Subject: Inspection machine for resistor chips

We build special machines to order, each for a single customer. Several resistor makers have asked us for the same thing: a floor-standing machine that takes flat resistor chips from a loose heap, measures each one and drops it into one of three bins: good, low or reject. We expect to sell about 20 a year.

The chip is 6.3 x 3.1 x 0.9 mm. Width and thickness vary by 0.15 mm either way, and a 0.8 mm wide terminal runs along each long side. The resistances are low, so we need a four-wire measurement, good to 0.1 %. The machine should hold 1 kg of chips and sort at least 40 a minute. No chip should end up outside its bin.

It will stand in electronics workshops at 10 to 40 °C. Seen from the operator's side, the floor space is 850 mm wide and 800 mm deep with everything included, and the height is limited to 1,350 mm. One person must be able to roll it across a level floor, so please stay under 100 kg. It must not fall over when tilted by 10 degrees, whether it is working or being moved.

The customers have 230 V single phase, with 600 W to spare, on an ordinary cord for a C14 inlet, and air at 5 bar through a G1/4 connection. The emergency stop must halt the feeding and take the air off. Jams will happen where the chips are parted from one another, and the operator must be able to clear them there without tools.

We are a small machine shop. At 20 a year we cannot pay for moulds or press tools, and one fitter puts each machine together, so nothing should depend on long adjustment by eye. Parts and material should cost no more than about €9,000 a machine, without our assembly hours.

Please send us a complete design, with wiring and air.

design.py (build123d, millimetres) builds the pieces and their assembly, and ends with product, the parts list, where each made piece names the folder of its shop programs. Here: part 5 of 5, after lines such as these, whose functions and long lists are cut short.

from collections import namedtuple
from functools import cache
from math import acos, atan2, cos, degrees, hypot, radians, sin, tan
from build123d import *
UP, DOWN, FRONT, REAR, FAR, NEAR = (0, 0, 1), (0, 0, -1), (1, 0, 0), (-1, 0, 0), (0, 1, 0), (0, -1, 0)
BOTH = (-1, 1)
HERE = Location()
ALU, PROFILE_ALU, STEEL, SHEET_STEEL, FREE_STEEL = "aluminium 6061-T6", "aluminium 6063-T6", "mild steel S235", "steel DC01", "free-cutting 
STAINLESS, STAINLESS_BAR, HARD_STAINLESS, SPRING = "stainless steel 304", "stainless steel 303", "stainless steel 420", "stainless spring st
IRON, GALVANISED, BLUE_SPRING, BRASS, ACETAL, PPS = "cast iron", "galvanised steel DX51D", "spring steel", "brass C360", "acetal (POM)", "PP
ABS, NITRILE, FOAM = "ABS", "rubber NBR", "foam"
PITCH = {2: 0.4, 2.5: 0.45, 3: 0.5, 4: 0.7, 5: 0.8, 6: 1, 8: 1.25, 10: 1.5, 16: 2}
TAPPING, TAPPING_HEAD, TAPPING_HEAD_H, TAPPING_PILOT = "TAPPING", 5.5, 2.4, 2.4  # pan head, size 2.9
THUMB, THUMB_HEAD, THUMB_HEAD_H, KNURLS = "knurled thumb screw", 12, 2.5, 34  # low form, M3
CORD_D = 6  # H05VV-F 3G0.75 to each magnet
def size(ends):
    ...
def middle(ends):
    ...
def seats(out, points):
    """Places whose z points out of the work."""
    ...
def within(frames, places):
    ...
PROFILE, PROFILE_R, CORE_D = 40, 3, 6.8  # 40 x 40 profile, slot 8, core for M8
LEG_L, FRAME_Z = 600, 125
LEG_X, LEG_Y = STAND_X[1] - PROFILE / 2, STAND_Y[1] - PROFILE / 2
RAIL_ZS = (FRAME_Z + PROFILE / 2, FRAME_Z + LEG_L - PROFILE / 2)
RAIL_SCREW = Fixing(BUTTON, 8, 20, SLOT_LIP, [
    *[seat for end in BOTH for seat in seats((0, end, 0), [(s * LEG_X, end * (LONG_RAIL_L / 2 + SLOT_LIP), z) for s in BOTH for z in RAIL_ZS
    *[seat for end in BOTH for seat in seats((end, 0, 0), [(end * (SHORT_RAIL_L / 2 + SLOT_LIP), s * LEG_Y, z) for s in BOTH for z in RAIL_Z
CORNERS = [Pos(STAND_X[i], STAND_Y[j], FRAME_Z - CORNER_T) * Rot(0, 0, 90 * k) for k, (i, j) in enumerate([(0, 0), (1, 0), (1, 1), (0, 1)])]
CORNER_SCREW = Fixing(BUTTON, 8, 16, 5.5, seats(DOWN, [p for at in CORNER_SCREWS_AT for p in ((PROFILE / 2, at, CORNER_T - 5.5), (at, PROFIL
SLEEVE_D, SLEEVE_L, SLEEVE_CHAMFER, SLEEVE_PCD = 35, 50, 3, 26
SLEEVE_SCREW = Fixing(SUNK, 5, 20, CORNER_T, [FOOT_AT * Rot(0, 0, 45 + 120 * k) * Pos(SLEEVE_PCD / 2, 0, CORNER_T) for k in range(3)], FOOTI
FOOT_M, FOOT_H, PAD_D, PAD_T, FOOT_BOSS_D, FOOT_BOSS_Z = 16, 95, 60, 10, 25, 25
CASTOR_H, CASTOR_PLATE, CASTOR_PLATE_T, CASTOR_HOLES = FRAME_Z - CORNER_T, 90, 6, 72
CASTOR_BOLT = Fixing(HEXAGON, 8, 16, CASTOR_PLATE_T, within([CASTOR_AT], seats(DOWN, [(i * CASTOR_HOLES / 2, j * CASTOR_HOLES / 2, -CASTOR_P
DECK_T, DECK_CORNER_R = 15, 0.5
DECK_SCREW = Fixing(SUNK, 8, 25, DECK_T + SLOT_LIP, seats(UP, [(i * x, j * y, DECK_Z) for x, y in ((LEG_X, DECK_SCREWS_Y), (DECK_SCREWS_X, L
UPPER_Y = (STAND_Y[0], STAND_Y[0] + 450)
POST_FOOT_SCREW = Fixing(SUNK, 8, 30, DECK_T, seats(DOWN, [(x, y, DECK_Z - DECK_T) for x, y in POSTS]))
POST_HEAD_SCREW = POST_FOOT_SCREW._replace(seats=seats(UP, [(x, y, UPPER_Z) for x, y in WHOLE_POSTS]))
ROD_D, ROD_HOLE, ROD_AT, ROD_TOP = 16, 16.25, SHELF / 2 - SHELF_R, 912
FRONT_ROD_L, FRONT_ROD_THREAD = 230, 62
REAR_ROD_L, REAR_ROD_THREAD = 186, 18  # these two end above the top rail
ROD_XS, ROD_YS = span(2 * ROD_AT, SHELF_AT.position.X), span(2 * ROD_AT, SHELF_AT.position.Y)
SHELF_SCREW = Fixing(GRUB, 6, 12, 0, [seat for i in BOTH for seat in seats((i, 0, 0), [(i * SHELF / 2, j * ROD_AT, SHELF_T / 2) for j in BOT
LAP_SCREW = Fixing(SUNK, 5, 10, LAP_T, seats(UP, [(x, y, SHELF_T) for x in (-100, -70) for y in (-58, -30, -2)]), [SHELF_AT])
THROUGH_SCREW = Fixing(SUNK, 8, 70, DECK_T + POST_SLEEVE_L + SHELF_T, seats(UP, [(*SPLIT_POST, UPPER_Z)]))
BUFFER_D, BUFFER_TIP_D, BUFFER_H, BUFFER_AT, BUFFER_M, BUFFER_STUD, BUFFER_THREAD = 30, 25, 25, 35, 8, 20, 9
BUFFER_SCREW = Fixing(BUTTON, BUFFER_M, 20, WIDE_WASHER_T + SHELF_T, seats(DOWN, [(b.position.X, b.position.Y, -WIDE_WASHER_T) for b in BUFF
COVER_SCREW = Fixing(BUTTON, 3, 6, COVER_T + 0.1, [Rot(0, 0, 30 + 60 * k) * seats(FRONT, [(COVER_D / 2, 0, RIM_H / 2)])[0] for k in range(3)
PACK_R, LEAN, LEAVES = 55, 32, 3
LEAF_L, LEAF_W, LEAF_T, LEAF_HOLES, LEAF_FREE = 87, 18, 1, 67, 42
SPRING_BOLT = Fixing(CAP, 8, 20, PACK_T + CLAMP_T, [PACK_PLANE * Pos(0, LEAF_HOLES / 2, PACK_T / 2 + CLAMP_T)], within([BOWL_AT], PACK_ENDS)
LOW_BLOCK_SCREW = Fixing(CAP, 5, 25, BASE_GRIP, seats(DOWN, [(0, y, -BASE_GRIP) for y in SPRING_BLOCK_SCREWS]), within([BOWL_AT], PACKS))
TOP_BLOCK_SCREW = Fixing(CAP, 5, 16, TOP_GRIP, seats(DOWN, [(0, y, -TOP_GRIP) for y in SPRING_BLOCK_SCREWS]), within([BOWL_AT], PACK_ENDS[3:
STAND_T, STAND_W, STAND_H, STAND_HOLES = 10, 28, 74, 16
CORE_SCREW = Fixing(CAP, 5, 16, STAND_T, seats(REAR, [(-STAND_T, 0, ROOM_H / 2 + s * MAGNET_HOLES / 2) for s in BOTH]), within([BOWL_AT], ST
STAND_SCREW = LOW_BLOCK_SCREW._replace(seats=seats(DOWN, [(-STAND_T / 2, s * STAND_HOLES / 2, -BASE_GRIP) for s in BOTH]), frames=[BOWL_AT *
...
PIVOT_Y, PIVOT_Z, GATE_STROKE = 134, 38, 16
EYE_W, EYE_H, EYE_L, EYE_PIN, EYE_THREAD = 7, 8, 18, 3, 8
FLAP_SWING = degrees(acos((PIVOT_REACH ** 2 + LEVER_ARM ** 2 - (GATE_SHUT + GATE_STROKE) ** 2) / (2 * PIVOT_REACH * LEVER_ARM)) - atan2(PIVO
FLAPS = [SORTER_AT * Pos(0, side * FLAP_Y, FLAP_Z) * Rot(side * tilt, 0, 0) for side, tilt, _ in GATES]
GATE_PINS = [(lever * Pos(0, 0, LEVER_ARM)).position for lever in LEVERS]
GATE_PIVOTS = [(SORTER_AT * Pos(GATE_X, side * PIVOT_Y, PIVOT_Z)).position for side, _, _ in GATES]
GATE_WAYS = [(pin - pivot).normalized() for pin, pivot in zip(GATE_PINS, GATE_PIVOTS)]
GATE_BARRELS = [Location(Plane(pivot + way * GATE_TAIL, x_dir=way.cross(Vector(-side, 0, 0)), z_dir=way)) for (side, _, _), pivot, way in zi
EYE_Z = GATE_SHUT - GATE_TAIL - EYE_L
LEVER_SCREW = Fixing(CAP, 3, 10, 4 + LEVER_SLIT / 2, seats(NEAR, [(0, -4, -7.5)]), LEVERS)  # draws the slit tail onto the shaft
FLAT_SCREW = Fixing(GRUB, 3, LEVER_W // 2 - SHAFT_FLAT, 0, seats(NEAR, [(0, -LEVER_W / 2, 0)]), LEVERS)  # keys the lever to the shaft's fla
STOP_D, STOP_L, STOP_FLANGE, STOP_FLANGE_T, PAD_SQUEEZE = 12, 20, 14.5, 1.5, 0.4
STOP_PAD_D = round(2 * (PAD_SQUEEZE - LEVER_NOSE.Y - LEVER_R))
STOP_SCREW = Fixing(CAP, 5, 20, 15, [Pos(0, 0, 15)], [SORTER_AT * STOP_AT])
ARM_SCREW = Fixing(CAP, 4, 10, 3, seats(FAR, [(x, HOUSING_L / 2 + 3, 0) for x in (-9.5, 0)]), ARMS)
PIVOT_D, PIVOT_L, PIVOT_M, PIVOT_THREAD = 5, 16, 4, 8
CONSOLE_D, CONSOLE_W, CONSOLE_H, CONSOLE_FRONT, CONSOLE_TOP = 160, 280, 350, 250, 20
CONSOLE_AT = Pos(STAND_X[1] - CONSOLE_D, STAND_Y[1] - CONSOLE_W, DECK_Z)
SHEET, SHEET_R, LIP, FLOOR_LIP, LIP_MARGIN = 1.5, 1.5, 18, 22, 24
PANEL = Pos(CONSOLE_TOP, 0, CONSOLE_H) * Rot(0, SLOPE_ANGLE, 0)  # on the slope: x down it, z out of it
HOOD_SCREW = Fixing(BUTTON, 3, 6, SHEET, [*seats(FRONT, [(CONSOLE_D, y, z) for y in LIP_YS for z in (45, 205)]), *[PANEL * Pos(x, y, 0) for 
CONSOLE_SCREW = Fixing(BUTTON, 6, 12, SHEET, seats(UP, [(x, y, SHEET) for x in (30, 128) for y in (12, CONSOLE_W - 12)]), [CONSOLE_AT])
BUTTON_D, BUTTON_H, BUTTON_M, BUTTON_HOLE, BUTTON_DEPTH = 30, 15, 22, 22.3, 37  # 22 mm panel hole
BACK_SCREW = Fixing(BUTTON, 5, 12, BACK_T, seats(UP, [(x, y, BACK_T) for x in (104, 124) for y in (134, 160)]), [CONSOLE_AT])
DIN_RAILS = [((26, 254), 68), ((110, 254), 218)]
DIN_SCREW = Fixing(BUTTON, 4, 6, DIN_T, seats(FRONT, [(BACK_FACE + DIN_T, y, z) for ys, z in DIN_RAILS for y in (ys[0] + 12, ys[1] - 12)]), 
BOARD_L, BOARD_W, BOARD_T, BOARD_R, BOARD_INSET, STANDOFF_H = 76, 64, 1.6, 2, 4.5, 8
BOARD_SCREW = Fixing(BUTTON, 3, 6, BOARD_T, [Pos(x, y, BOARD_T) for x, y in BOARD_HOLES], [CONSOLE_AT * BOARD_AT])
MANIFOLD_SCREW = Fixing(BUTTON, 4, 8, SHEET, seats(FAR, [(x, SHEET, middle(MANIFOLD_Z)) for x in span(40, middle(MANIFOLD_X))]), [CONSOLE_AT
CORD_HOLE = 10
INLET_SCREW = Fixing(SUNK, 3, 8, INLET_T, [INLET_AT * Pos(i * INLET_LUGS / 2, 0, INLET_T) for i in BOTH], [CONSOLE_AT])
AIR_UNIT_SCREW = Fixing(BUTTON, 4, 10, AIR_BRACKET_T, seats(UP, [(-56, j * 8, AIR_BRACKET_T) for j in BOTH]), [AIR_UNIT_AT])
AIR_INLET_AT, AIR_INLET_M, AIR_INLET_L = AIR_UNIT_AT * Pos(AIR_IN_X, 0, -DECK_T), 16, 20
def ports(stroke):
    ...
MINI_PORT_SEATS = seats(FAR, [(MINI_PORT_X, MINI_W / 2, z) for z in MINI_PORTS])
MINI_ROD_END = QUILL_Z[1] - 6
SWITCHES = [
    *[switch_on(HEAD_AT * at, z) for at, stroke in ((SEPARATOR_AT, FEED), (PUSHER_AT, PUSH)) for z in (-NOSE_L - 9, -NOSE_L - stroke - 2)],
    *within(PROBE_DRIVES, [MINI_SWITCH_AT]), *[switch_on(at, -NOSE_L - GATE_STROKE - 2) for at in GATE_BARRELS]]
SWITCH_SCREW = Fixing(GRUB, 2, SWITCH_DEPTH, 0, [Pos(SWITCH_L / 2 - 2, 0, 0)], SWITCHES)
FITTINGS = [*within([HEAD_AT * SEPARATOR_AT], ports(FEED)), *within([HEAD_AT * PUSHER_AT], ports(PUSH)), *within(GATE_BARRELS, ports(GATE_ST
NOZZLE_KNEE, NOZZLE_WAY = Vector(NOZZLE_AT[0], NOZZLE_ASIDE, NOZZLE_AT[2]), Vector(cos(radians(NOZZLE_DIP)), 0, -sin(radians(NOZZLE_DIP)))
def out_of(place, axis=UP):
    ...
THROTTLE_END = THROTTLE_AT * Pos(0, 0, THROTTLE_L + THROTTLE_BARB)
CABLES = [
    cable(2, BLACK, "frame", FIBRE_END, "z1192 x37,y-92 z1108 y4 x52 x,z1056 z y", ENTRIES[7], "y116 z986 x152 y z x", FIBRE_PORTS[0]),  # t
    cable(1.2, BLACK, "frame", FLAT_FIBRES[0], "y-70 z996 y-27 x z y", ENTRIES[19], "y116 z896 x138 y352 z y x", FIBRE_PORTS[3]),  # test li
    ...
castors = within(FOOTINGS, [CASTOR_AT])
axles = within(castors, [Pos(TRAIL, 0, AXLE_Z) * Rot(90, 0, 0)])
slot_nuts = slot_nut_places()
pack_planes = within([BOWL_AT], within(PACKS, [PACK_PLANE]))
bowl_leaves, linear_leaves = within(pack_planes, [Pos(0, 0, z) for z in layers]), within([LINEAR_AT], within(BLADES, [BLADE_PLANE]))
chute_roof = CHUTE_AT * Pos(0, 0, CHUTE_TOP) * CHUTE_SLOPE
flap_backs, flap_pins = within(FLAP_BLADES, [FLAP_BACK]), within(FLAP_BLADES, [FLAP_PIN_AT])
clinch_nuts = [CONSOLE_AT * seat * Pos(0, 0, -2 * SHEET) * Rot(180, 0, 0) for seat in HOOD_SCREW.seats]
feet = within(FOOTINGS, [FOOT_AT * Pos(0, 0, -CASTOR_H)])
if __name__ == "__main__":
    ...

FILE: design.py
    FIXINGS = {
        "Rail screw": RAIL_SCREW, "Corner screw": CORNER_SCREW, "Sleeve screw": SLEEVE_SCREW, "Castor bolt": CASTOR_BOLT, "Deck screw": DECK_SCREW,
        "Post foot screw": POST_FOOT_SCREW, "Post head screw": POST_HEAD_SCREW, "Shelf screw": SHELF_SCREW, "Lap screw": LAP_SCREW, "Through screw": THROUGH_SCREW,
        "Buffer screw": BUFFER_SCREW, "Cover screw": COVER_SCREW, "Earth screw": BASE_EARTH_SCREW, "Low block screw": LOW_BLOCK_SCREW, "Top block screw": TOP_BLOCK_SCREW, "Spring bolt": SPRING_BOLT,
        "Stand screw": STAND_SCREW, "Hanger screw": HANGER_SCREW, "Core screw": CORE_SCREW, "Centre bolt": CENTRE_BOLT, "Outlet screw": OUTLET_SCREW, "Wiper screw": WIPER_SCREW,
        "Stud screw": STUD_SCREW, "Base end screw": BED_END_SCREW, "Mass end screw": MASS_END_SCREW, "Low shoe screw": LOW_SHOE_SCREW, "Top shoe screw": TOP_SHOE_SCREW,
        "Leaf screw": BLADE_SCREW, "Armature screw": KEEPER_SCREW, "Yoke screw": YOKE_SCREW, "Side screw": SIDE_SCREW, "Coil screw": COIL_SCREW, "Riser screw": RISER_SCREW,
        "Track screw": TRACK_SCREW, "Strip screw": STRIP_SCREW, "Pillar foot screw": PILLAR_FOOT_SCREW, "Pillar head screw": PILLAR_HEAD_SCREW, "Channel screw": CHANNEL_SCREW,
        "Lid screw": LID_SCREW, "Separator screw": SEPARATOR_SCREW, "Slide stop": SLIDE_STOP, "Pusher screw": PUSHER_SCREW, "Guide screw": GUIDE_SCREW, "Ram screw": RAM_SCREW,
        "Plate screw": HEAD_PLATE_SCREW, "Blade screw": TONGUE_SCREW, "Nest screw": NEST_SCREW, "Sensor screw": GALLOWS_SCREW, "Clamp screw": CLAMP_SCREW,
        "Nozzle screw": NOZZLE_SCREW, "Frame screw": FRAME_SCREW, "Bracket screw": ANGLE_SCREW, "Probe cylinder screw": MINI_SCREW, "Holder screw": HOLDER_SCREW, "Chute screw": CHUTE_SCREW, "Switch screw": SWITCH_SCREW,
        "Foot wall screw": FOOT_WALL_SCREW, "Foot deck screw": FOOT_DECK_SCREW, "Stop screw": STOP_SCREW, "Fibre head screw": SENSOR_SCREW, "Lever screw": LEVER_SCREW, "Arm screw": ARM_SCREW,
        "Console screw": CONSOLE_SCREW, "Hood screw": HOOD_SCREW, "Backplate screw": BACK_SCREW, "DIN screw": DIN_SCREW, "Board screw": BOARD_SCREW,
        "Manifold screw": MANIFOLD_SCREW, "Inlet screw": INLET_SCREW, "Air unit screw": AIR_UNIT_SCREW,
        "Cord guide screw": DUCT_SCREW, "Bond screw": BOND_SCREW, "Thumb screw": HATCH_SCREW, "Sorter screw": FRONT_SCREW, "Sorter lid screw": SORTER_LID_SCREW, "Lever set screw": FLAT_SCREW}

    YELLOW, PALE_YELLOW, BLUE, SKY, CYAN, GREEN, MINT = "#ffff10", "#ffff50", "#149bff", "#4f8fff", "#10ffff", "#98ff90", "#dcffd4"
    RED, PINK, ROSE, MAGENTA, ORANGE, AMBER, CREAM, LAVENDER, WHITE, GREY = "#ff5550", "#ff1493", "#ffc8f0", "#ff20ff", "#ff9040", "#ffc840", "#fff0d0", "#dcdcff", "#f8f8f8", "#505050"

    def made(material, finish, *pieces, **more):
        return {piece: {"folder": piece.lower().replace(" ", "_"), "material": material, "finish": finish, **more} for piece in pieces}

    def anodised(colour, *pieces):
        return made(ALU, f"{colour} anodised aluminium", *pieces)

    def bought(name, finish, material, grams, *threads):
        return {"bought": name, "finish": finish, "material": material, "grams": grams, "threads": [one for kind in threads for one in kind]}

    def thread(d, places, length, male=False, start=0):
        """Threads that run into the work from these seats."""
        return [{"male": male, "d": d, "pitch": PITCH[d], "from": (at * Pos(0, 0, -start)).position, "to": (at * Pos(0, 0, -start - length)).position} for at in places]

    def names(piece, *numbers):
        return [f"{piece}-{n}" for n in numbers or (1,)]

    def run(piece, first, last):
        return names(piece, *range(first, last + 1))

    def singles(*pieces):
        return [f"{piece}-1" for piece in pieces]

    def every(piece):
        return run(piece, 1, len(FIXINGS[piece].frames) * len(FIXINGS[piece].seats))

    def put(parts, way=UP, travel=400):
        return {"put": parts, "from": way, "travel": travel}

    def moved(parts, *path):
        return {"put": parts, "path": path}

    def group(name, *steps):
        return {"group": name, "steps": steps}

    def drive(piece, *numbers):
        """The screws of a joint, one step for each direction."""
        fix, ways = FIXINGS[piece], {}
        for n, seat in enumerate(within(fix.frames, fix.seats), 1):
            if n in numbers or not numbers:
                ways.setdefault(tuple(round(c, 4) + 0 for c in out_of(seat)), []).append(f"{piece}-{n}")
        return [put(parts, way, fix.length + 40) for way, parts in ways.items()]

    def each(piece, places, numbers, travel=40):
        return [put(names(piece, n), out_of(places[n - 1]), travel) for n in numbers]

    def rail_steps(rail, centre, along):
        """A rail with its slot nuts and its two end screws."""
        def on_rail(places, reach):
            return [(n, offset.dot(along)) for n, at in enumerate(places, 1) if (offset := at.position - centre).cross(along).length < reach]
        nuts = sorted(on_rail(slot_nuts, PROFILE / 2), key=lambda nut: abs(nut[1]))
        return group(rail, put([rail]), *[put(names("Slot nut", n), along * (1 if at > 0 else -1), 200) for n, at in nuts], *drive("Rail screw", *[n for n, _ in on_rail(RAIL_SCREW.seats, 1)]))

    def corner_steps(k):
        """A corner plate with its castor, sleeve and foot."""
        across = out_of(CORNERS[k - 1], FAR)
        return group(f"corner {k}", put([CORNER_PLATES[k - 1]]), put([f"Castor {part}-{k}" for part in ("plate", "fork", "wheel")], DOWN, 150),
                     *[moved(names("Castor bolt", 4 * k - n, 4 * k - n - 2), (0, 0, -20), across * side * 150) for n, side in ((0, 1), (1, -1))],
                     put([f"Foot sleeve-{k}"], DOWN), *drive("Sleeve screw", *range(3 * k - 2, 3 * k + 1)), put([f"Levelling foot-{k}"], DOWN))

    def pack_steps(k):
        """One pack of the bowl's leaves between its two blocks."""
        way, gaps, steps = out_of(pack_planes[k - 1]), LEAVES - 1, [put(names("Spring block", k))]
        for n in range(1, LEAVES + 1):
            steps.append(put(names("Bowl leaf", (k - 1) * LEAVES + n), way, 100))
            steps.append(put(names("Leaf spacer", (k - 1) * gaps + n, (k + 3) * gaps + 1 - n) if n < LEAVES else [f"Leaf clamp-{k}", f"Spring block-{k + 3}"], way, 100))
        return group(f"pack {k}", *steps, put(names("Leaf clamp", k + 3), -way, 100), *drive("Spring bolt", k, k + 3))

    def blade_steps(k):
        way = out_of(BLADE_PLANE)
        return [put(names("Linear leaf", k), way, 30), put(names("Clamp bar", k), way, 30), *drive("Leaf screw", 2 * k - 1, 2 * k),
                put(names("Spring shoe", k + 2), way, 30), put(names("Clamp bar", k + 2), -way, 30), *drive("Leaf screw", 2 * k + 3, 2 * k + 4)]

    def cylinder_steps(kind, k, switches, fittings):
        return [put([f"{kind} cylinder-{k}", f"{kind} piston-{k}"]), *[put(names("Reed switch", n), out_of(SWITCHES[n - 1], REAR), 160) for n in switches],
                *drive("Switch screw", *switches), *[put(names("Hose fitting", n), out_of(FITTINGS[n - 1]), 40) for n in fittings]]

    def probe_steps(k, way):
        return [
            group(f"probe {k}", *cylinder_steps("Probe", k, [k + 4], []), put(names("Small hose fitting", 2 * k - 1, 2 * k), FAR, 40),
                  put(names("Cylinder bracket", k), NEAR, 60), *drive("Probe cylinder screw", 2 * k - 1, 2 * k), put(names("Small lock nut", k + 1), -Vector(way), 60), put(names("Probe slide", k), -Vector(way), 80)),
            put([f"@probe {k}"], way, 100), *drive("Bracket screw", k),
            group(f"pins {k}", put(names("Pin holder", k)), put(names("Spring pin", 2 * k - 1, 2 * k), way, 60)), put([f"@pins {k}"], FRONT, 60), *drive("Holder screw", 2 * k - 1, 2 * k)]

    def flap_steps(k):
        """A flap with its lip, pinned to its shaft."""
        return group(f"flap {k}", put(names("Flap", k)), *each("Flap lip", flap_backs, [k]), put(names("Flap shaft", k), REAR, 100), *each("Flap pin", flap_pins, [k]),
                     put(names("Flap shim", 2 * k - 1), REAR, 40), put(names("Flap shim", 2 * k), FRONT, 40))

    def gate_steps(k):
        way = GATE_WAYS[k - 1]
        return [
            put(names("Flap lever", k), REAR, 80), *drive("Lever set screw", k), *drive("Lever screw", k),
            group(f"gate {k}", *cylinder_steps("Gate", k, [k + 6], (2 * k + 3, 2 * k + 4)), put(names("Rod lock nut", k + 1), way, 40), put(names("Rod eye", k), way, 40)),
            put([f"@gate {k}"]), put(names("Eye pin", k), REAR, 40), put(names("Pivot screw", k), REAR, 60)]

    def earth_steps(k, inward):
        return [put(names("Earth stud", k), -Vector(inward)), *[put(names(part, k), inward, 40) for part in ("Ring terminal", "Toothed washer", "Earth nut")]]

    def from_inside(part, place, lift):
        """A part at one of the console's sides, which comes in through the open front."""
        inward = 1 if place.position.Y < (CONSOLE_AT * Pos(0, CONSOLE_W / 2, 0)).position.Y else -1
        return moved([part], out_of(place) * lift, (0, inward * 2 * LIP, 0), (2 * CONSOLE_D, 0, 0))

    def leaf_spring(leaf, moves, place, along):
        return {"copy": leaf, "from": ["frame", (place * Pos(*along)).position], "to": [moves, (place * Pos(*-Vector(along))).position]}

    def hinge(name, on, moves, place, axis, **more):
        return {"name": name, "type": "hinge", "on": on, "moves": moves, "at": place.position, "axis": axis, **more}

    def slide(name, on, moves, place, axis, ends, **more):
        return {**hinge(name, on, moves, place, axis, **more), "type": "slide", "range": ends}

    def air_drive(joint, fixed, moving, bore_d, speed):
        area = 3.14 * bore_d ** 2 / 4
        return {"joint": joint, "by": [fixed, moving], "rated": round(AIR_MPA * area), "peak": round(AIR_MPA_MOST * area), "speed": speed}

    AIR_MPA, AIR_MPA_MOST = 0.5, 0.6
    FOOT_UP, FOOT_TURN = CASTOR_H - FOOT_H, 360 / PITCH[FOOT_M]  # until the stem meets the corner plate; degrees a millimetre
    FOOT_DOWN = SLEEVE_L - FOOT_UP + 1  # until it is off its thread
    SIDES = {1: "near", 2: "far"}
    PROBES = {1: ("upper probe", DOWN), 2: ("lower probe", UP)}
    RAILS = [*[(Vector(i * LEG_X, 0, z), Vector(FAR)) for i in BOTH for z in RAIL_ZS], *[(Vector(0, j * LEG_Y, z), Vector(FRONT)) for j in BOTH for z in RAIL_ZS]]
    RAIL_NAMES = run("Long rail", 1, 4) + run("Short rail", 1, 4)
    CORNER_PLATES = ["Near outrigger-1", *names("Corner plate", 1, 2), "Far outrigger-1"]
    CASTOR = "swivel castor, top plate 90 x 90, 75 x 32 polyurethane, 100 kg"
    SEPARATOR, PUSHER = (f"block air cylinder 10 x {stroke}, double-acting, magnetic piston" for stroke in (FEED, PUSH))
    GATE, PROBE = f"block air cylinder 10 x {GATE_STROKE} with rear eye, double-acting, magnetic piston, rubber bumpers", f"miniature air cylinder {MINI_BORE} x {PROBE_STROKE}, double-acting, magnetic piston"
    GUIDE = f"profile rail and carriage miniature 7, long, rail {size(RAIL_X):.0f}"
    BOWL_DRIVE, LINEAR_DRIVE = (f"feeder electromagnet actuator with armature, 230 V 50 Hz {power} VA, with thermal cut-out" for power in (50, 16))
    BUTTON_THREAD = {"d": BUTTON_M, "pitch": 1.5, "from": (0, 0, -SHEET), "to": (0, 0, -14)}
    MODULES = ["Safety relay-1", "Feeder controller-1", "Feeder controller-2", *singles("Breaker", "Power supply", "Earth block", "PLC", "Meter", "Fibre amplifier")]
    core_seats = [seat * Pos(0, 0, -STAND_T) for seat in CORE_SCREW.seats]
    throw = Vector(cos(radians(THROW)), 0, sin(radians(THROW)))

    product = {
        "name": "Resistor chip inspection machine",
        "yearly": 20,
        "pieces": {
            **made(PROFILE_ALU, f"{LAVENDER} anodised aluminium", "Leg", "Long rail", "Short rail"),
            **made(ALU, f"{YELLOW} anodised aluminium", "Main deck", threads=thread(ROD_D, [Pos(x, y, 0) for x in ROD_XS for y in ROD_YS], DECK_T)),
            **made(ALU, f"{BLUE} anodised aluminium", "Upper deck", threads=thread(STUD_M, [Pos(LINEAR_AT.position.X + x, LINEAR_AT.position.Y + y - middle(UPPER_Y), 0) for x, y in STUDS], DECK_T)),
            **anodised(CYAN, "Deck post", "Short deck post", "Post sleeve", "Pusher ram", "Sorter housing", "Sorter cover"),
            **anodised(PALE_YELLOW, "Bowl", "Bowl outlet", "Pusher plate"),
            **anodised(BLUE, "Linear base"),
            **anodised(GREY, "Near outrigger", "Far outrigger"),
            **anodised(MAGENTA, "Carrier", "Armature yoke"),
            **anodised(ROSE, "Track riser"),
            **anodised(AMBER, "Table pillar"),
            **anodised(GREEN, "Test table", "Channel rest"),
            **anodised(LAVENDER, "Channel", "Flap"),
            **anodised(ORANGE, "Channel lid", "Channel cover", "Sorter lid"),
            **anodised(RED, "Test frame"),
            **anodised(WHITE, "Top plate", "Near side plate", "Far side plate", "Spring shoe", "Cylinder packer", "Nozzle clamp", "Cylinder bracket", "Flap lever", "Gate arm"),
            **made(ALU, f"{WHITE} anodised aluminium", "Sensor bracket", threads=thread(FIBRE_M, [Pos(CHANNEL_MIDDLE, 0, GALLOWS_Z[1])], size(GALLOWS_Z))),
            **made(STEEL, f"{GREY} paint", "Corner plate"),
            **made(STEEL, f"{PINK} paint", "Shelf"),
            **made(STEEL, "#a0a8b4 paint", "Bowl bracket"),
            **made(STEEL, f"{MAGENTA} paint", "Counter mass"),
            **made(STEEL, "zinc steel", "Spring block", "Leaf clamp", "Magnet stand", "Clamp bar"),
            **made(FREE_STEEL, f"{GREY} blackened steel", "Foot sleeve"),
            **made(FREE_STEEL, f"{CREAM} zinc steel", "Front shelf rod", threads=thread(ROD_D, [Pos(0, 0, FRONT_ROD_THREAD - FRONT_ROD_L)], FRONT_ROD_THREAD, True)),
            **made(FREE_STEEL, f"{CREAM} zinc steel", "Rear shelf rod", threads=thread(ROD_D, [Pos(0, 0, REAR_ROD_THREAD - REAR_ROD_L)], REAR_ROD_THREAD, True)),
            **made(STAINLESS_BAR, f"{WHITE} stainless steel", "Feeder stud", threads=thread(STUD_M, [Pos(0, 0, STUD_TOP - STUD_L + STUD_THREAD)], STUD_THREAD, True)),
            **made(STAINLESS_BAR, f"{WHITE} stainless steel", "Flap shaft", "Flap stop", "Rod coupling"),
            **made(IRON, f"{GREY} paint", "Bowl base"),
            **made(SHEET_STEEL, f"{SKY} paint", "Drive cover"),
            **made(SHEET_STEEL, f"{MINT} paint", "Bin wall", "Bin floor"),
            **made(SHEET_STEEL, f"{WHITE} paint", "Console body", "Console hood", "Sorter foot"),
            **made(GALVANISED, "zinc steel", "Backplate"),
            **made(STAINLESS, f"{WHITE} stainless steel", "Chute", "Chute lid", "Track strip", "Wiper strip", "Nest clamp", "Air nozzle"),
            **made(HARD_STAINLESS, f"{WHITE} stainless steel", "Track", "Separating slide"),
            **made(SPRING, "stainless steel", "Bowl leaf", "Leaf spacer", "Pusher blade"),
            **made(SPRING, "stainless steel", "Linear leaf", "Drag finger", flexible=True),
            **made(BLUE_SPRING, f"{BLUE} paint", "End leaf"),
            **made(PPS, "#d8ccb0 plastic", "Nest"),
            **made(ACETAL, "white plastic", "Pin holder", "Probe slide"),
            **made(ABS, "black plastic", "Cord guide"),
            **made(NITRILE, "black rubber", "Flap lip"),
            **made(FOAM, "black rubber", "Chute lining"),
            **made(BRASS, "nickel", "Rod eye"),
            **made("FR4", "green", "Interface board"),
            **{piece: {"bought": f"{fix.kind} M{fix.d}x{fix.length}"} for piece, fix in FIXINGS.items()},
            **{piece: {"bought": f"ISO4035 M{d}"} for piece, d in (("Rod nut", ROD_D), ("Rod lock nut", ROD_DIA), ("Small lock nut", FIBRE_M), ("Earth nut", EARTH_M), ("Stud nut", STUD_M))},
            **{piece: {"bought": f"ISO2338 {d}x{length}"} for piece, d, length in (
                ("Eye pin", EYE_PIN, LEVER_W), ("Sorter dowel", FRONT_DOWEL, FRONT_DOWEL_L), ("Channel dowel", CHANNEL_DOWEL, CHANNEL_DOWEL_L), ("Nest dowel", NEST_DOWEL, NEST_DOWEL_L))},
            "Hanger washer": {"bought": f"ISO7089 M{HANGER_SCREW.d}"},
            "Cord guide screw": {"bought": f"{TAPPING} {DUCT_SCREW.d}x{DUCT_SCREW.length}"},
            "Thumb screw": bought(f"{THUMB} M{HATCH_SCREW.d} x {HATCH_SCREW.length}, low, head {THUMB_HEAD} x {THUMB_HEAD_H}", "stainless steel", STAINLESS_BAR, 2.6, thread(HATCH_SCREW.d, [HERE], HATCH_SCREW.length, True)),
            "Flap pin": {**bought(f"slotted spring pin ISO 8752 {FLAP_PIN} x {FLAP_T}, heavy duty, 2.82 kN", "oiled spring steel", "spring steel", 0.15), "flexible": True},
            "Stop buffer": bought(f"polyurethane buffer sleeve {STOP_D} x {STOP_PAD_D} x {STOP_L}, 85 Shore A", "black rubber", "polyurethane rubber", 2),
            "Clinch nut": {"bought": f"CLINCH M{HOOD_SCREW.d}"},
            "Rail clinch nut": {"bought": f"CLINCH M{DIN_SCREW.d}"},
            "Earth stud": {"bought": f"STUD M{EARTH_M}x{EARTH_L}"},
            "Slot nut": bought("T-slot nut for profile, slot 8, M8, drop-in with ball, steel", "zinc steel", "steel", 12.6, thread(DECK_SCREW.d, [Pos(0, 0, 1.2)], 7.6)),
            "Levelling foot": bought("levelling foot 60, fixed stem M16 x 70, steel", f"{GREY} blackened steel", "steel", 380, thread(FOOT_M, [Pos(0, 0, FOOT_H)], FOOT_H - FOOT_BOSS_Z, True)),
            "Castor plate": bought(CASTOR, f"{GREY} paint", "steel", 300),
            "Castor fork": bought(CASTOR, f"{GREY} paint", "steel", 330),
            "Castor wheel": bought(CASTOR, "#f01010 plastic", "polyurethane", 170),
            "Rubber buffer": bought("rubber buffer mount, conical, 30 x 25 M8, stud 20 mm and tapped hole", f"{GREY} rubber", "rubber", 40, thread(BUFFER_M, [Pos(0, 0, BUFFER_STUD)], BUFFER_STUD, True), thread(BUFFER_M, seats(DOWN, [(0, 0, -BUFFER_H)]), BUFFER_THREAD)),
            "Levelling shim": bought("shim ring 8 x 14 x 1, steel, DIN 988", "steel", "steel", 0.8),  # changed for thinner or thicker ones in steps of 0.1
            "Wide washer": bought("large washer ISO7093 M8, 24 x 2, zinc steel", "zinc steel", "steel", 6),
            "Bowl magnet": bought(BOWL_DRIVE, "black plastic", "steel", 400, thread(CORE_SCREW.d, core_seats, 8)),
            "Bowl armature": bought(BOWL_DRIVE, "blackened steel", "steel", 100, thread(CORE_SCREW.d, core_seats, 8)),
            "Linear magnet": bought(LINEAR_DRIVE, "black plastic", "steel", 200, thread(COIL_SCREW.d, COIL_SCREW.seats, 7, start=COIL_SCREW.grip)),
            "Linear armature": bought(LINEAR_DRIVE, "blackened steel", "steel", 26, thread(KEEPER_SCREW.d, KEEPER_SCREW.seats, KEEPER_T, start=KEEPER_SCREW.grip)),
            "Side spacer": bought("spacer sleeve 4.3 x 8 x 3, steel", "zinc steel", "steel", 1),
            "Lead bush": bought(f"push-in cord grip grommet for {CORD_D} mm cable, hole {LEAD_HOLE}", "black rubber", "rubber", 1),
            "Feeder cord grip": bought(f"snap-in cord grip for {CORD_D} mm cable, hole {BUSH_HOLE}", "white plastic", "PA6", 1),
            "Console cord grip": bought(f"snap-in cord grip for {CORD_D} mm cable, hole {CORD_HOLE}", "white plastic", "PA6", 1),
            "Backplate grommet": bought(f"snap-in grommet for {CORD_D} mm cable, hole {CORD_HOLE}", "black plastic", "PA6", 1),
            "Toothed washer": bought("toothed lock washer DIN 6798 A 4.3", "zinc steel", "steel", 0.2),  # its teeth are drawn flat
            "Separator cylinder": bought(SEPARATOR, f"{WHITE} anodised aluminium", "aluminium", 105, thread(5, ports(FEED), 4)),
            "Separator piston": bought(SEPARATOR, "chrome", "steel", 16, thread(SEPARATOR_M, [Pos(0, 0, SEPARATOR_ROD + SEPARATOR_THREAD)], SEPARATOR_THREAD, True)),
            "Pusher cylinder": bought(PUSHER, f"{WHITE} anodised aluminium", "aluminium", 52, thread(5, ports(PUSH), 4)),
            "Pusher piston": bought(PUSHER, "chrome", "steel", 10, thread(ROD_DIA, [Pos(0, 0, PUSHER_ROD)], 12, True)),
            "Gate cylinder": bought(GATE, f"{WHITE} anodised aluminium", "aluminium", 56, thread(5, ports(GATE_STROKE), 4)),
            "Gate piston": bought(GATE, "chrome", "steel", 8, thread(ROD_DIA, [Pos(0, 0, EYE_Z + EYE_THREAD - 1)], 12, True)),
            "Probe cylinder": bought(PROBE, f"{WHITE} anodised aluminium", "aluminium", 15, thread(MINI_M, MINI_PORT_SEATS, 3.5), thread(MINI_SCREW.d, MINI_SCREW.seats, 5, start=MINI_SCREW.grip)),
            "Probe piston": bought(PROBE, "chrome", "steel", 5, thread(MINI_M, [Pos(0, 0, MINI_ROD_END + 10)], 10, True)),
            "Hose fitting": bought("barb fitting with throttle, M5 for 3 mm tube", "nickel", "brass", 2, thread(5, [HERE], 3, True)),
            "Small hose fitting": bought("barb fitting with throttle, M3 for 3 mm tube", "nickel", "brass", 1, thread(MINI_M, [HERE], 3, True)),
            "Reed switch": bought("cylinder reed switch 24 V for a 3.4 mm groove", "black plastic", "PA6", 1, thread(SWITCH_SCREW.d, SWITCH_SCREW.seats, SWITCH_DEPTH - 0.2)),
            "Guide rail": bought(GUIDE, "stainless steel", "steel", 15),
            "Guide carriage": bought(GUIDE, "stainless steel", "steel", 15, thread(RAM_SCREW.d, RAM_SCREW.seats, 2.5, start=RAM_SCREW.grip)),
            "Fibre head": bought("through-beam fibre-optic head M3 with sleeve and flexible fibre", "stainless steel", "steel", 3, thread(FIBRE_M, [Pos(0, 0, FIBRE_THREAD)], FIBRE_THREAD, True)),
            "Flat fibre head": bought("through-beam fibre-optic head, flat, side view, with flexible fibre", "black plastic", "PC", 1),
            "Jet throttle": bought("in-line needle throttle, compression fitting for 2.5 mm pipe, barb for 3 mm tube", "nickel", "brass", 3),
            "Flap shim": bought(f"shim ring {SHAFT_D} x {FLAP_SHIM_D} x {FLAP_SHIM}, steel, DIN 988", "steel", "steel", 0.1),
            "Spring pin": bought("spring test probe 1.0 x 32 in a sleeve with press rings, V tip, 2.5 mm travel, 1 N, 3 A", "gold", "brass", 0.2),
            "Flap bush": bought("flanged plain bush 5 x 7 x 5, flange 11, plastic", "white plastic", "acetal (POM)", 0.2),
            "Pivot screw": bought(f"shoulder screw {PIVOT_D} x {PIVOT_L}, M{PIVOT_M}", "stainless steel", "steel", 5, thread(PIVOT_M, [HERE], PIVOT_THREAD, True)),
            "Touch screen": bought("touch panel 7 inch 24 V 6 W, snap-in", f"{GREY} plastic", "ABS", 560),
            "Stop button": bought("latching stop head, 22 mm", "#f01010 plastic", "PA6", 20, [{**BUTTON_THREAD, "male": True}]),
            "Start button": bought("flush push head, 22 mm", "#f01010 plastic", "PA6", 15, [{**BUTTON_THREAD, "male": True}]),
            "Stop contacts": bought("emergency stop switch block with lock ring, 2 NC, 24 V", "black plastic", "PA6", 25, [{**BUTTON_THREAD, "male": False}]),
            "Start contacts": bought("start and reset switch block with lock ring, 1 NO, 24 V", "black plastic", "PA6", 15, [{**BUTTON_THREAD, "male": False}]),
            "Ring terminal": bought("earth ring terminal M4, 1.5 mm2", "tin", "copper", 1),
            "Lower DIN rail": bought(f"DIN top-hat rail 35 x 7.5 x {size(DIN_RAILS[0][0])}", "zinc steel", "steel", 80),
            "Upper DIN rail": bought(f"DIN top-hat rail 35 x 7.5 x {size(DIN_RAILS[1][0])}", "zinc steel", "steel", 50),
            "Safety relay": bought("safety relay 24 V 2 W, two channels, 3 NO contacts 230 V 6 A, DIN rail", "yellow plastic", "PC", 190),
            "Feeder controller": bought("vibratory feeder controller 230 V 2 A, amplitude and 90 to 110 Hz set over RS-485, DIN rail", "grey plastic", "PC", 280),
            "Breaker": bought("residual-current circuit breaker with overcurrent trip, 230 V 6 A 30 mA, DIN rail", "white plastic", "PC", 200),
            "Power supply": bought("power supply 230 V to 24 V 2.5 A 60 W, DIN rail", "grey plastic", "PC", 190),
            "Earth block": bought("earth terminal block, DIN rail", "green plastic", "PA6", 40),
            "PLC": bought("PLC 24 V 5 W, 14 inputs, 10 outputs, RS-485, DIN rail", "dark grey plastic", "PC", 330),
            "Meter": bought("four-wire resistance meter module 24 V 2 W, 0.05 %, RS-485, DIN rail", "blue plastic", "PC", 150),
            "Fibre amplifier": bought("fibre-optic sensor amplifier 24 V 1 W, two channels, remote teach, DIN rail", "black plastic", "PC", 25),
            "Board standoff": bought("hexagon standoff M3 x 8, male and female", "nickel", "brass", 2, thread(BOARD_SCREW.d, [HERE], 6, True), thread(BOARD_SCREW.d, [Pos(0, 0, STANDOFF_H)], 6)),
            "Valve manifold": bought("manifold with six 5/2 and one 3/2 solenoid valves 24 V 1 W, 3 mm ports, silencers", "aluminium", "aluminium", 380, thread(MANIFOLD_SCREW.d, MANIFOLD_SCREW.seats, 8, start=SHEET)),
            "Cable entry": bought("snap-in cable entry plate with grommet membranes and strain relief, 21 leads", "white rubber", "TPE", 5),
            "Mains inlet": bought("IEC C14 mains inlet with 4 A fuse and plug latch, 230 V", "black plastic", "PA6", 30),
            "Main switch": bought("two-pole mains rocker switch 250 V 16 A, snap-in, 30 x 22", "black plastic", "PA6", 12),
            "Air inlet": bought("bulkhead air union G1/4 to 6 mm tube, M16", "nickel", "brass", 45, thread(AIR_INLET_M, [Pos(0, 0, AIR_INLET_L)], AIR_INLET_L, True)),
            "Air unit": bought("air filter with automatic drain, regulator with gauge, dump solenoid valve 24 V 2 W and pressure switch", "grey plastic", "PA6", 380),
        },
        # The bowl's base swings on its buffers about as far as the bowl, and the counter mass on its end leaves half as far as the track; both count as frame
        "bodies": {
            "frame": ["Main deck-1"],
            "bowl": [*singles("Top plate", "Bowl", "Centre bolt", "Bowl outlet", "Wiper strip", "Bowl armature"), *every("Outlet screw"), *every("Wiper screw"), *every("Top block screw"), *every("Hanger screw"),
                     *names("Hanger washer", 1, 2), "Magnet stand-2", *names("Core screw", 3, 4), *run("Spring block", 4, 6), *run("Leaf spacer", 3 * LEAVES - 2, 6 * LEAVES - 6), *run("Leaf clamp", 4, 6), *run("Spring bolt", 4, 6)],
            "track": [*singles("Carrier", "Track riser", "Track", "Track strip", "Linear armature", "Armature yoke"), *every("Riser screw"), *every("Track screw"), *every("Strip screw"), *every("Top shoe screw"),
                      *every("Armature screw"), *every("Yoke screw"), *names("Spring shoe", 3, 4), *names("Clamp bar", 3, 4), *run("Leaf screw", 5, 8), "Bond screw-1", "Ring terminal-6", "Toothed washer-6"],
            "slide": singles("Separating slide", "Rod coupling", "Separator piston"),
            "pusher": [*singles("Pusher piston", "Rod lock nut", "Guide carriage", "Pusher ram", "Pusher plate", "Pusher blade"), *every("Ram screw"), *every("Plate screw"), *every("Blade screw")],
            **{probe: [f"Probe slide-{k}", f"Probe piston-{k}", f"Small lock nut-{k + 1}", f"Pin holder-{k}", *names("Holder screw", 2 * k - 1, 2 * k), *names("Spring pin", 2 * k - 1, 2 * k)] for k, (probe, _) in PROBES.items()},
            **{f"{side} flap": [*[f"{part}-{k}" for part in ("Flap", "Flap lip", "Flap shaft", "Flap pin", "Flap lever", "Lever screw", "Lever set screw", "Eye pin")], *names("Flap shim", 2 * k - 1, 2 * k)] for k, side in SIDES.items()},
            **{f"{side} barrel": [f"Gate cylinder-{k}", f"Reed switch-{k + 6}", f"Switch screw-{k + 6}", *names("Hose fitting", 2 * k + 3, 2 * k + 4)] for k, side in SIDES.items()},
            **{f"{side} rod": [f"Gate piston-{k}", f"Rod eye-{k}", f"Rod lock nut-{k + 1}"] for k, side in SIDES.items()},
            **{f"{part} {k}": [f"Castor {part}-{k}"] for k in range(1, 5) for part in ("fork", "wheel")},
            **{f"foot {k}": [f"Levelling foot-{k}"] for k in range(1, 5)},
        },
        # The feeders' screws, the set screws and the separator's rod go in with medium threadlocker, which is no join here
        "joins": [
            *[[f"Bin floor-{k}", f"Bin wall-{k}", "weld"] for k in (1, 2, 3)],
            *[[f"Bin wall-{k}", "Main deck-1", "rests"] for k in (1, 2, 3)],
            ["Chute lid-1", "Chute-1", "weld"], ["Chute lining-1", "Chute lid-1", "glue"], ["Lead bush-1", "Bowl base-1", "press"],
            *[[part, "Sorter housing-1", "press"] for part in names("Flap bush", 1, 2) + names("Sorter dowel", 1, 2)], *[[bush, "Sorter cover-1", "press"] for bush in names("Flap bush", 3, 4)],
            *[[f"Eye pin-{k}", f"Flap lever-{k}", "press"] for k in SIDES],
            *[[f"Flap pin-{k}", f"{part}-{k}", "press"] for k in SIDES for part in ("Flap", "Flap shaft")], *[[f"Flap lip-{k}", f"Flap-{k}", "glue"] for k in SIDES],
            *[[f"Flap lever-{k}", f"Flap shaft-{k}", "clamp"] for k in SIDES],
            *[[pin, "Test table-1", "press"] for pin in names("Channel dowel", 1, 2)], *[[pin, "Channel-1", "press"] for pin in names("Nest dowel", 1, 2)],
            ["Jet throttle-1", "Air nozzle-1", "crimp"], ["Main switch-1", "Console hood-1", "snap"],
            *[[f"Spring pin-{n}", f"Pin holder-{(n + 1) // 2}", "press"] for n in range(1, 5)],
            *[[nut, "Console body-1", "press"] for nut in run("Clinch nut", 1, 8)],
            *[[nut, "Backplate-1", "press"] for nut in run("Clinch nut", 9, 14) + run("Rail clinch nut", 1, 4)],
            ["Earth stud-1", "Console body-1", "press"], ["Earth stud-2", "Console hood-1", "press"], ["Earth stud-3", "Near side plate-1", "press"], ["Earth stud-4", "Far side plate-1", "press"],
            ["Feeder cord grip-1", "Far side plate-1", "snap"], *[[grommet, "Backplate-1", "snap"] for grommet in names("Backplate grommet", 1, 2)],
            *[[part, "Console body-1", "snap"] for part in ("Cable entry-1", *names("Console cord grip", 1, 2))],
            *[[module, "Lower DIN rail-1" if n < 6 else "Upper DIN rail-1", "snap"] for n, module in enumerate(MODULES)],
            ["Touch screen-1", "Console hood-1", "snap"],  # the panel's own clamps pull it to the hood, and are drawn as catches
        ],
        "joints": [
            # Both feeders have no bearing: they ride on their leaves. The bowl also lifts by 0.04 as it twists, and the track runs on a flat arc
            hinge("bowl twist", "frame", "bowl", DISH_AT, UP, range=(-BOWL_TWIST, BOWL_TWIST)),
            slide("linear feed", "frame", "track", LINEAR_AT * Pos(0, 0, CARRIER_Z[0]), throw, (-LINEAR_THROW, LINEAR_THROW)),
            slide("separate", "frame", "slide", HEAD_AT * SEPARATOR_AT, NEAR, (0, FEED)),
            # The reed switches hold the pusher until the slide is out, and each flap until the other is upright.
            slide("push", "frame", "pusher", HEAD_AT * PUSHER_AT, FRONT, (0, PUSH), after={"separate": FEED}),
            *[slide(probe, "frame", probe, PROBE_DRIVES[k - 1], way, (0, PROBE_STROKE)) for k, (probe, way) in PROBES.items()],
            *[hinge(f"{side} pivot", "frame", f"{side} barrel", Pos(GATE_PIVOTS[k - 1]), FRONT, range=(-5, 5)) for k, side in SIDES.items()],
            slide("near gate", "near barrel", "near rod", GATE_BARRELS[0], GATE_WAYS[0], (-GATE_STROKE, 0)),
            slide("far gate", "far barrel", "far rod", GATE_BARRELS[1], GATE_WAYS[1], (0, GATE_STROKE), after={"near gate": -GATE_STROKE}),
            hinge("near flap", "frame", "near flap", FLAPS[0], FRONT, range=(0, FLAP_SWING)),
            hinge("far flap", "frame", "far flap", FLAPS[1], FRONT, range=(0, FLAP_SWING), after={"near gate": -GATE_STROKE}),
            *[hinge(f"swivel {k}", "frame", f"fork {k}", at, UP) for k, at in enumerate(castors, 1)],
            *[hinge(f"wheel {k}", f"fork {k}", f"wheel {k}", at, out_of(at)) for k, at in enumerate(axles, 1)],
            *[hinge(f"foot {k}", "frame", f"foot {k}", at, UP, type="screw", pitch=PITCH[FOOT_M], range=(-FOOT_DOWN * FOOT_TURN, FOOT_UP * FOOT_TURN), comes_out=True) for k, at in enumerate(feet, 1)],
        ],
        "springs": [*[leaf_spring(f"Bowl leaf-{n}", "bowl", at, (0, LEAF_HOLES / 2, 0)) for n, at in enumerate(bowl_leaves, 1)],
                    *[leaf_spring(f"Linear leaf-{n}", "track", at, ((BLADE_L - BAR_W) / 2, 0, 0)) for n, at in enumerate(linear_leaves, 1)]],
        "loops": [{"between": [f"{side} rod", f"{side} flap"], "at": GATE_PINS[k - 1], "axis": FRONT} for k, side in SIDES.items()],
        # Cylinders are sold with strokes up to 1 mm long, so every working stroke ends on a stop; the way back ends on the cylinder's cap, and is set by its rod's thread.
        "stops": [{"joint": "separate", "at": FEED, "between": singles("Separating slide", "Slide stop")}, {"joint": "push", "at": PUSH, "between": singles("Pusher ram", "Channel")},
                  *[{"joint": probe, "at": PROBE_STROKE, "between": [f"Probe slide-{k}", "Test frame-1"]} for k, (probe, _) in PROBES.items()],
                  {"joint": "near flap", "at": 0, "between": singles("Flap lever", "Stop buffer")}, {"joint": "far flap", "at": FLAP_SWING, "between": ["Flap lever-2", "Stop buffer-1"]},
                  *[{"joint": f"foot {k}", "at": FOOT_UP * FOOT_TURN, "between": [f"Levelling foot-{k}", CORNER_PLATES[k - 1]]} for k in range(1, 5)]],
        "bends": [pair for k in SIDES for pair in (["Stop buffer-1", f"Flap lever-{k}"], [f"Flap lip-{k}", f"Flap-{3 - k}"])],
        # A magnet only pulls, and the leaves swing back. A cylinder is rated on its way out; coming back, 39 N fall to 33 and 14 N to 8
        "drives": [
            {"joint": "bowl twist", "by": singles("Bowl magnet", "Bowl armature"), "rated": 2, "peak": 4, "speed": 44},
            {"joint": "linear feed", "by": singles("Linear magnet", "Linear armature"), "rated": 15, "peak": 30, "speed": 126},
            air_drive("separate", "Separator cylinder-1", "Separator piston-1", BORE_D, 400),
            air_drive("push", "Pusher cylinder-1", "Pusher piston-1", BORE_D, 300),
            *[air_drive(probe, f"Probe cylinder-{k}", f"Probe piston-{k}", MINI_BORE, 100) for k, (probe, _) in PROBES.items()],
            *[air_drive(f"{side} gate", f"Gate cylinder-{k}", f"Gate piston-{k}", BORE_D, 200) for k, side in SIDES.items()],
        ],
        "tools": [{"on": "Bowl-1", "at": (DISH_AT * Pos(0, 0, BOWL_FLOOR)).position, "payload_kg": 1},
                  {"on": "Pusher blade-1", "at": (HEAD_AT * Pos(TONGUE_TIP, 0, FLOOR)).position, "payload_kg": 0.001}],
        # Supply: 230 V, 2.6 A allowed, from the fused inlet, through the main switch and the breaker, to the 24 V 2.5 A supply and the safety relay's contacts.
        # Switched 230 V: safety relay to the two feeder controllers, 2 A each; these drive the bowl magnet (0.22 A) and the linear magnet (0.07 A).
        # 24 V, always on: PLC, touch screen, meter, fibre amplifier, safety relay and the interface board's switch inputs, 0.8 A in all.
        # 24 V, switched by the safety relay: the air unit's dump valve. The stop button opens the relay; feeders stop and the air is let out.
        # Earth: inlet, earth block, then a wire each to console, hood, supply and each feeder controller; from these through the magnets' cables
        # to the bowl's base, and to the linear feeder's side plates and carrier; the stand through the backplate.
        # The interface board drives seven valves of 42 mA from the PLC's outputs, and brings eight reed switches to its inputs.
        # Each probe's pair of pins goes to the meter, one for current and one for voltage. The two pairs of fibres go to the amplifier's two channels.
        # The feeders are trimmed and the amplifier is taught from the touch screen, with the hood shut.
        # Air at 0.5 MPa: inlet, air unit, manifold, then two hoses to each cylinder and one to the nozzle's throttle.
        "cables": CABLES,
        "order": [
            put(["Leg-1"]),
            *[rail_steps(rail, *at) for rail, at in zip(RAIL_NAMES, RAILS)],
            *[step for leg, rails in ((2, (0, 1)), (3, (4, 5)), (4, (2, 3, 6, 7))) for step in (*[put([f"@{RAIL_NAMES[n]}"], UP, LEG_L) for n in rails], put([f"Leg-{leg}"], UP, LEG_L + 20))],
            *[step for k in range(1, 5) for step in (corner_steps(k), put([f"@corner {k}"], DOWN, 100))], *drive("Corner screw"),
            group("deck", put(["Main deck-1"]), put([*run("Deck post", 1, 3), "Short deck post-1"]), *drive("Post foot screw"), put(names("Front shelf rod", 1, 2) + names("Rear shelf rod", 1, 2)), put(names("Rod nut", 1, 2), DOWN, 80),
                  put(["Air inlet-1"], DOWN), put(["Air unit-1"]), *drive("Air unit screw")),
            put(["@deck"]), *drive("Deck screw"),

            group("magnet", put(["Magnet stand-1"]), put(["Bowl magnet-1"], FRONT), *drive("Core screw", 1, 2)),
            group("armature", put(["Magnet stand-2"]), put(["Bowl armature-1"], REAR), *drive("Core screw", 3, 4)),
            group("top plate", put(["Top plate-1"]), put(["@armature"], DOWN), put(names("Hanger washer", 1, 2), UP, 40), *drive("Hanger screw")), *[pack_steps(k) for k in (1, 2, 3)],
            # The hanger's screws are tightened on a feeler gauge once the top plate is on, before the cover.
            group("bowl drive", put(["Bowl base-1"]), put(["Lead bush-1", "Ring terminal-5"]), put(["Toothed washer-5"]), *drive("Earth screw"), *[put([f"@pack {k}"]) for k in (1, 2, 3)], *drive("Low block screw"), put(["@magnet"]), *drive("Stand screw"),
                  put(run("Levelling shim", 1, 4), DOWN), put(run("Rubber buffer", 1, 4), DOWN), put(["@top plate"]), *drive("Top block screw"), put(["Drive cover-1"]), *drive("Cover screw")),
            put(["Shelf-1"]), *drive("Shelf screw"), put(["Bowl bracket-1"]), *drive("Lap screw"), put(["Post sleeve-1"]),
            put(["@bowl drive"]), put(run("Wide washer", 1, 4), DOWN, 40), *drive("Buffer screw"),
            group("upper deck", put(["Upper deck-1"]), put(run("Table pillar", 1, 6)), *drive("Pillar foot screw"), put(run("Feeder stud", 1, 4)), put(run("Stud nut", 1, 4), DOWN, 40)),
            put(["@upper deck"]), *drive("Post head screw"), *drive("Through screw"),
            group("bowl", put(["Bowl-1"]), put(["Bowl outlet-1"], FRONT), put(["Wiper strip-1"], FRONT), *drive("Wiper screw"), *drive("Outlet screw")),
            put(["@bowl"]), *drive("Centre bolt"),

            *[group(f"leaf {k}", put([f"Spring shoe-{k}"]), *blade_steps(k)) for k in (1, 2)],
            group("yoke", put(["Armature yoke-1"]), put(["Linear armature-1"], FRONT), *drive("Armature screw")),
            group("near plate", put(["Near side plate-1"]), *earth_steps(3, FAR)), group("far plate", put(["Far side plate-1"]), *earth_steps(4, NEAR)),
            group("carrier", put(["Carrier-1"]), put(["Ring terminal-6"], DOWN), put(["Toothed washer-6"], DOWN), *drive("Bond screw"), put(["@yoke"], DOWN), *drive("Yoke screw"), put(["@leaf 1"], REAR), *drive("Top shoe screw", 1, 2)),

            # The magnet's cord is pushed through its guide as the magnet goes in.
            group("linear drive", put(["Counter mass-1"]), put(["Cord guide-1"]), *drive("Cord guide screw"), moved(["@leaf 2"], (-22, 0, 0), (0, 0, 100)), *drive("Low shoe screw", 3, 4),
                  put(run("Side spacer", 1, 3), NEAR), put(["@near plate"], NEAR), put(names("Side spacer", 7, 8, 9, 13, 14), NEAR), *drive("Side screw", 1, 2, 3),
                  moved(["Linear magnet-1"], (-10, 0, 0), (0, 0, 100)), *drive("Coil screw", 1, 2), put(["@carrier"]), *drive("Low shoe screw", 1, 2), *drive("Top shoe screw", 3, 4),
                  put(run("Side spacer", 4, 6), FAR), put(["@far plate"], FAR), put(names("Side spacer", 10, 11, 12, 15, 16), FAR), *drive("Side screw", 4, 5, 6), *drive("Coil screw", 3, 4), put(["Feeder cord grip-1"], FAR),
                  *each("End leaf", END_PLANES, (1, 2), 100), *drive("Mass end screw"), put(["Linear base-1"], out_of(END_PLANES[0], REAR)), *drive("Base end screw"),
                  put(["Track riser-1"]), *drive("Riser screw"), put(["Track-1"]), *drive("Track screw"), put(["Track strip-1"]), *drive("Strip screw")),

            group("table", put(["Test table-1"]), put(names("Channel dowel", 1, 2)), put(["Flat fibre head-1"], DOWN), *drive("Fibre head screw", 1, 2)),
            group("channel", put(["Channel-1"]), put(names("Nest dowel", 1, 2)), put(["Flat fibre head-2"], DOWN), *drive("Fibre head screw", 3, 4)),
            put(["@table"]), put(["Channel rest-1"]), *drive("Pillar head screw"), put(["Guide rail-1", "Guide carriage-1"]), *drive("Guide screw", 1, 4, 5), {**drive("Guide screw", 2, 3)[0], "aside": {"Guide carriage-1": (PUSH, 0, 0)}},
            put(["@channel"]), *drive("Channel screw"),
            put(["@linear drive"]), *drive("Stud screw"),
            put(["Pusher ram-1"]), *drive("Ram screw"), put(["Pusher blade-1"]), *drive("Blade screw"), put(["Pusher plate-1"]), *drive("Plate screw"), put(["Cylinder packer-1"]),
            group("pusher", *cylinder_steps("Pusher", 1, (3, 4), (3, 4)), put(["Rod lock nut-1"], FRONT, 40)), put(["@pusher"], REAR, 80), *drive("Pusher screw"),
            group("separator", *cylinder_steps("Separator", 1, (1, 2), (1, 2)), put(["Rod coupling-1"], NEAR)), put(["@separator"]), *drive("Separator screw"), put(["Separating slide-1"]),
            put(["Nest-1"]), put(["Drag finger-1"]), put(["Nest clamp-1"]), *drive("Nest screw"), put(["Channel lid-1"]), *drive("Lid screw"), put(["Flat fibre head-3"]), *drive("Fibre head screw", 5, 6),
            group("nozzle", put(["Nozzle clamp-1"]), put(["Air nozzle-1"], NEAR), *drive("Nozzle screw")), put(["@nozzle"]), *drive("Clamp screw"), put(["Jet throttle-1"], FAR, 30),
            put(["Sensor bracket-1"], NEAR), *drive("Sensor screw"), *drive("Slide stop"), group("fibre", put(["Fibre head-1"]), put(["Small lock nut-1"], DOWN, 40)), put(["@fibre"]),
            group("test frame", put(["Test frame-1"]), *probe_steps(1, UP), *probe_steps(2, DOWN)), put(["@test frame"], FRONT), *drive("Frame screw"),
            put(["Channel cover-1"]), *drive("Thumb screw"),

            *[flap_steps(k) for k in SIDES], group("sorter cover", put(["Sorter cover-1"]), put(names("Flap bush", 3, 4), FRONT)), group("stop", put(["Flap stop-1"]), put(["Stop buffer-1"], FRONT, 40)),
            group("sorter", put(["Sorter housing-1"]), put(names("Flap bush", 1, 2), REAR), put(names("Sorter dowel", 1, 2), FRONT), put(["@flap 2"], FRONT, 100), put(["@flap 1"], FRONT, 100),
                  put(["@sorter cover"], FRONT, 40), *drive("Sorter screw"), put(["@stop"], REAR), *drive("Stop screw"),
                  put(["Sorter foot-1", "Gate arm-2"], FAR), put(["Sorter foot-2", "Gate arm-1"], NEAR), *drive("Foot wall screw"), *drive("Arm screw"), *gate_steps(2), *gate_steps(1)),
            put(["@sorter"]), *drive("Foot deck screw"),
            group("chute", put(["Chute-1"]), put(["Chute lid-1"]), put(["Chute lining-1"], out_of(chute_roof, FRONT), 60)), put(["@chute"], FRONT), *drive("Chute screw"), put(["Sorter lid-1"]), *drive("Sorter lid screw"),
            *[step for k in (1, 2, 3) for step in (group(f"bin {k}", put([f"Bin wall-{k}"]), put([f"Bin floor-{k}"], DOWN)), put([f"@bin {k}"], FRONT))],

            group("console", put(["Console body-1"]), *[from_inside(f"Clinch nut-{n}", at, 10) for n, at in enumerate(clinch_nuts, 1)], *earth_steps(1, FAR),
                  put(["Cable entry-1"], NEAR), put(names("Console cord grip", 1, 2), REAR), put(["Valve manifold-1"], NEAR), *drive("Manifold screw")),
            put(["@console"]), *[from_inside(f"Console screw-{n}", CONSOLE_AT * at, 25) for n, at in enumerate(CONSOLE_SCREW.seats, 1)],
            group("backplate", put(["Backplate-1"]), put(run("Clinch nut", 9, 12) + run("Rail clinch nut", 1, 4), REAR), put(names("Clinch nut", 13, 14)),
                  put(names("Backplate grommet", 1, 2), FRONT), put(singles("Lower DIN rail", "Upper DIN rail"), FRONT), *drive("DIN screw"), put(MODULES, FRONT), put(["Mains inlet-1"], DOWN), *drive("Inlet screw"),
                  put(run("Board standoff", 1, 4), FRONT), put(["Interface board-1"], FRONT), *drive("Board screw")),
            put(["@backplate"]), *drive("Backplate screw"),
            group("hood", put(["Console hood-1"]), put(["Touch screen-1"], out_of(PANEL)), put(singles("Stop button", "Start button"), out_of(PANEL)), put(singles("Stop contacts", "Start contacts"), -out_of(PANEL)),
                  put(["Main switch-1"], FRONT), *earth_steps(2, REAR)),
            put(["@hood"], out_of(PANEL)), *drive("Hood screw"),
        ],
        # One chip takes 1.3 s: slide out 0.3, push and back 0.25, then slide back 0.3 and refill 0.2 to 0.45 while the probes close, read and open, the flaps turn and the jet clears the nest.
        "show": [
            *[{"move": {"bowl twist": s * BOWL_TWIST, "linear feed": s * LINEAR_THROW}, "seconds": 0.15} for s in (1, -1, 1, -1, 0)],
            {"move": {"separate": FEED}, "seconds": 0.9},
            {"move": {"push": PUSH}, "seconds": 0.5},
            {"move": {"push": 0}, "seconds": 0.5},
            {"move": {"upper probe": PROBE_STROKE, "lower probe": PROBE_STROKE}, "seconds": 0.5},
            {"move": {"separate": 0, "near gate": -GATE_STROKE}, "seconds": 0.9},
            {"move": {"far gate": GATE_STROKE}, "seconds": 0.5},
            {"move": {"upper probe": 0, "lower probe": 0}, "seconds": 0.5},
            {"move": {"far gate": 0}, "seconds": 0.5},
            {"move": {"near gate": 0}, "seconds": 0.5},
        ],
        "spec": {"size": [696, 750, None], "grams": 87000, "volts": 230, "watts": 600,
                 "flows": [{"of": "air", "bar": 10 * AIR_MPA, "in": (THROTTLE_END * Pos(0, 0, -1)).position, "out": (HEAD_AT * Pos(NOZZLE_KNEE + NOZZLE_WAY * NOZZLE_L)).position, "bore": 1}]},
    }
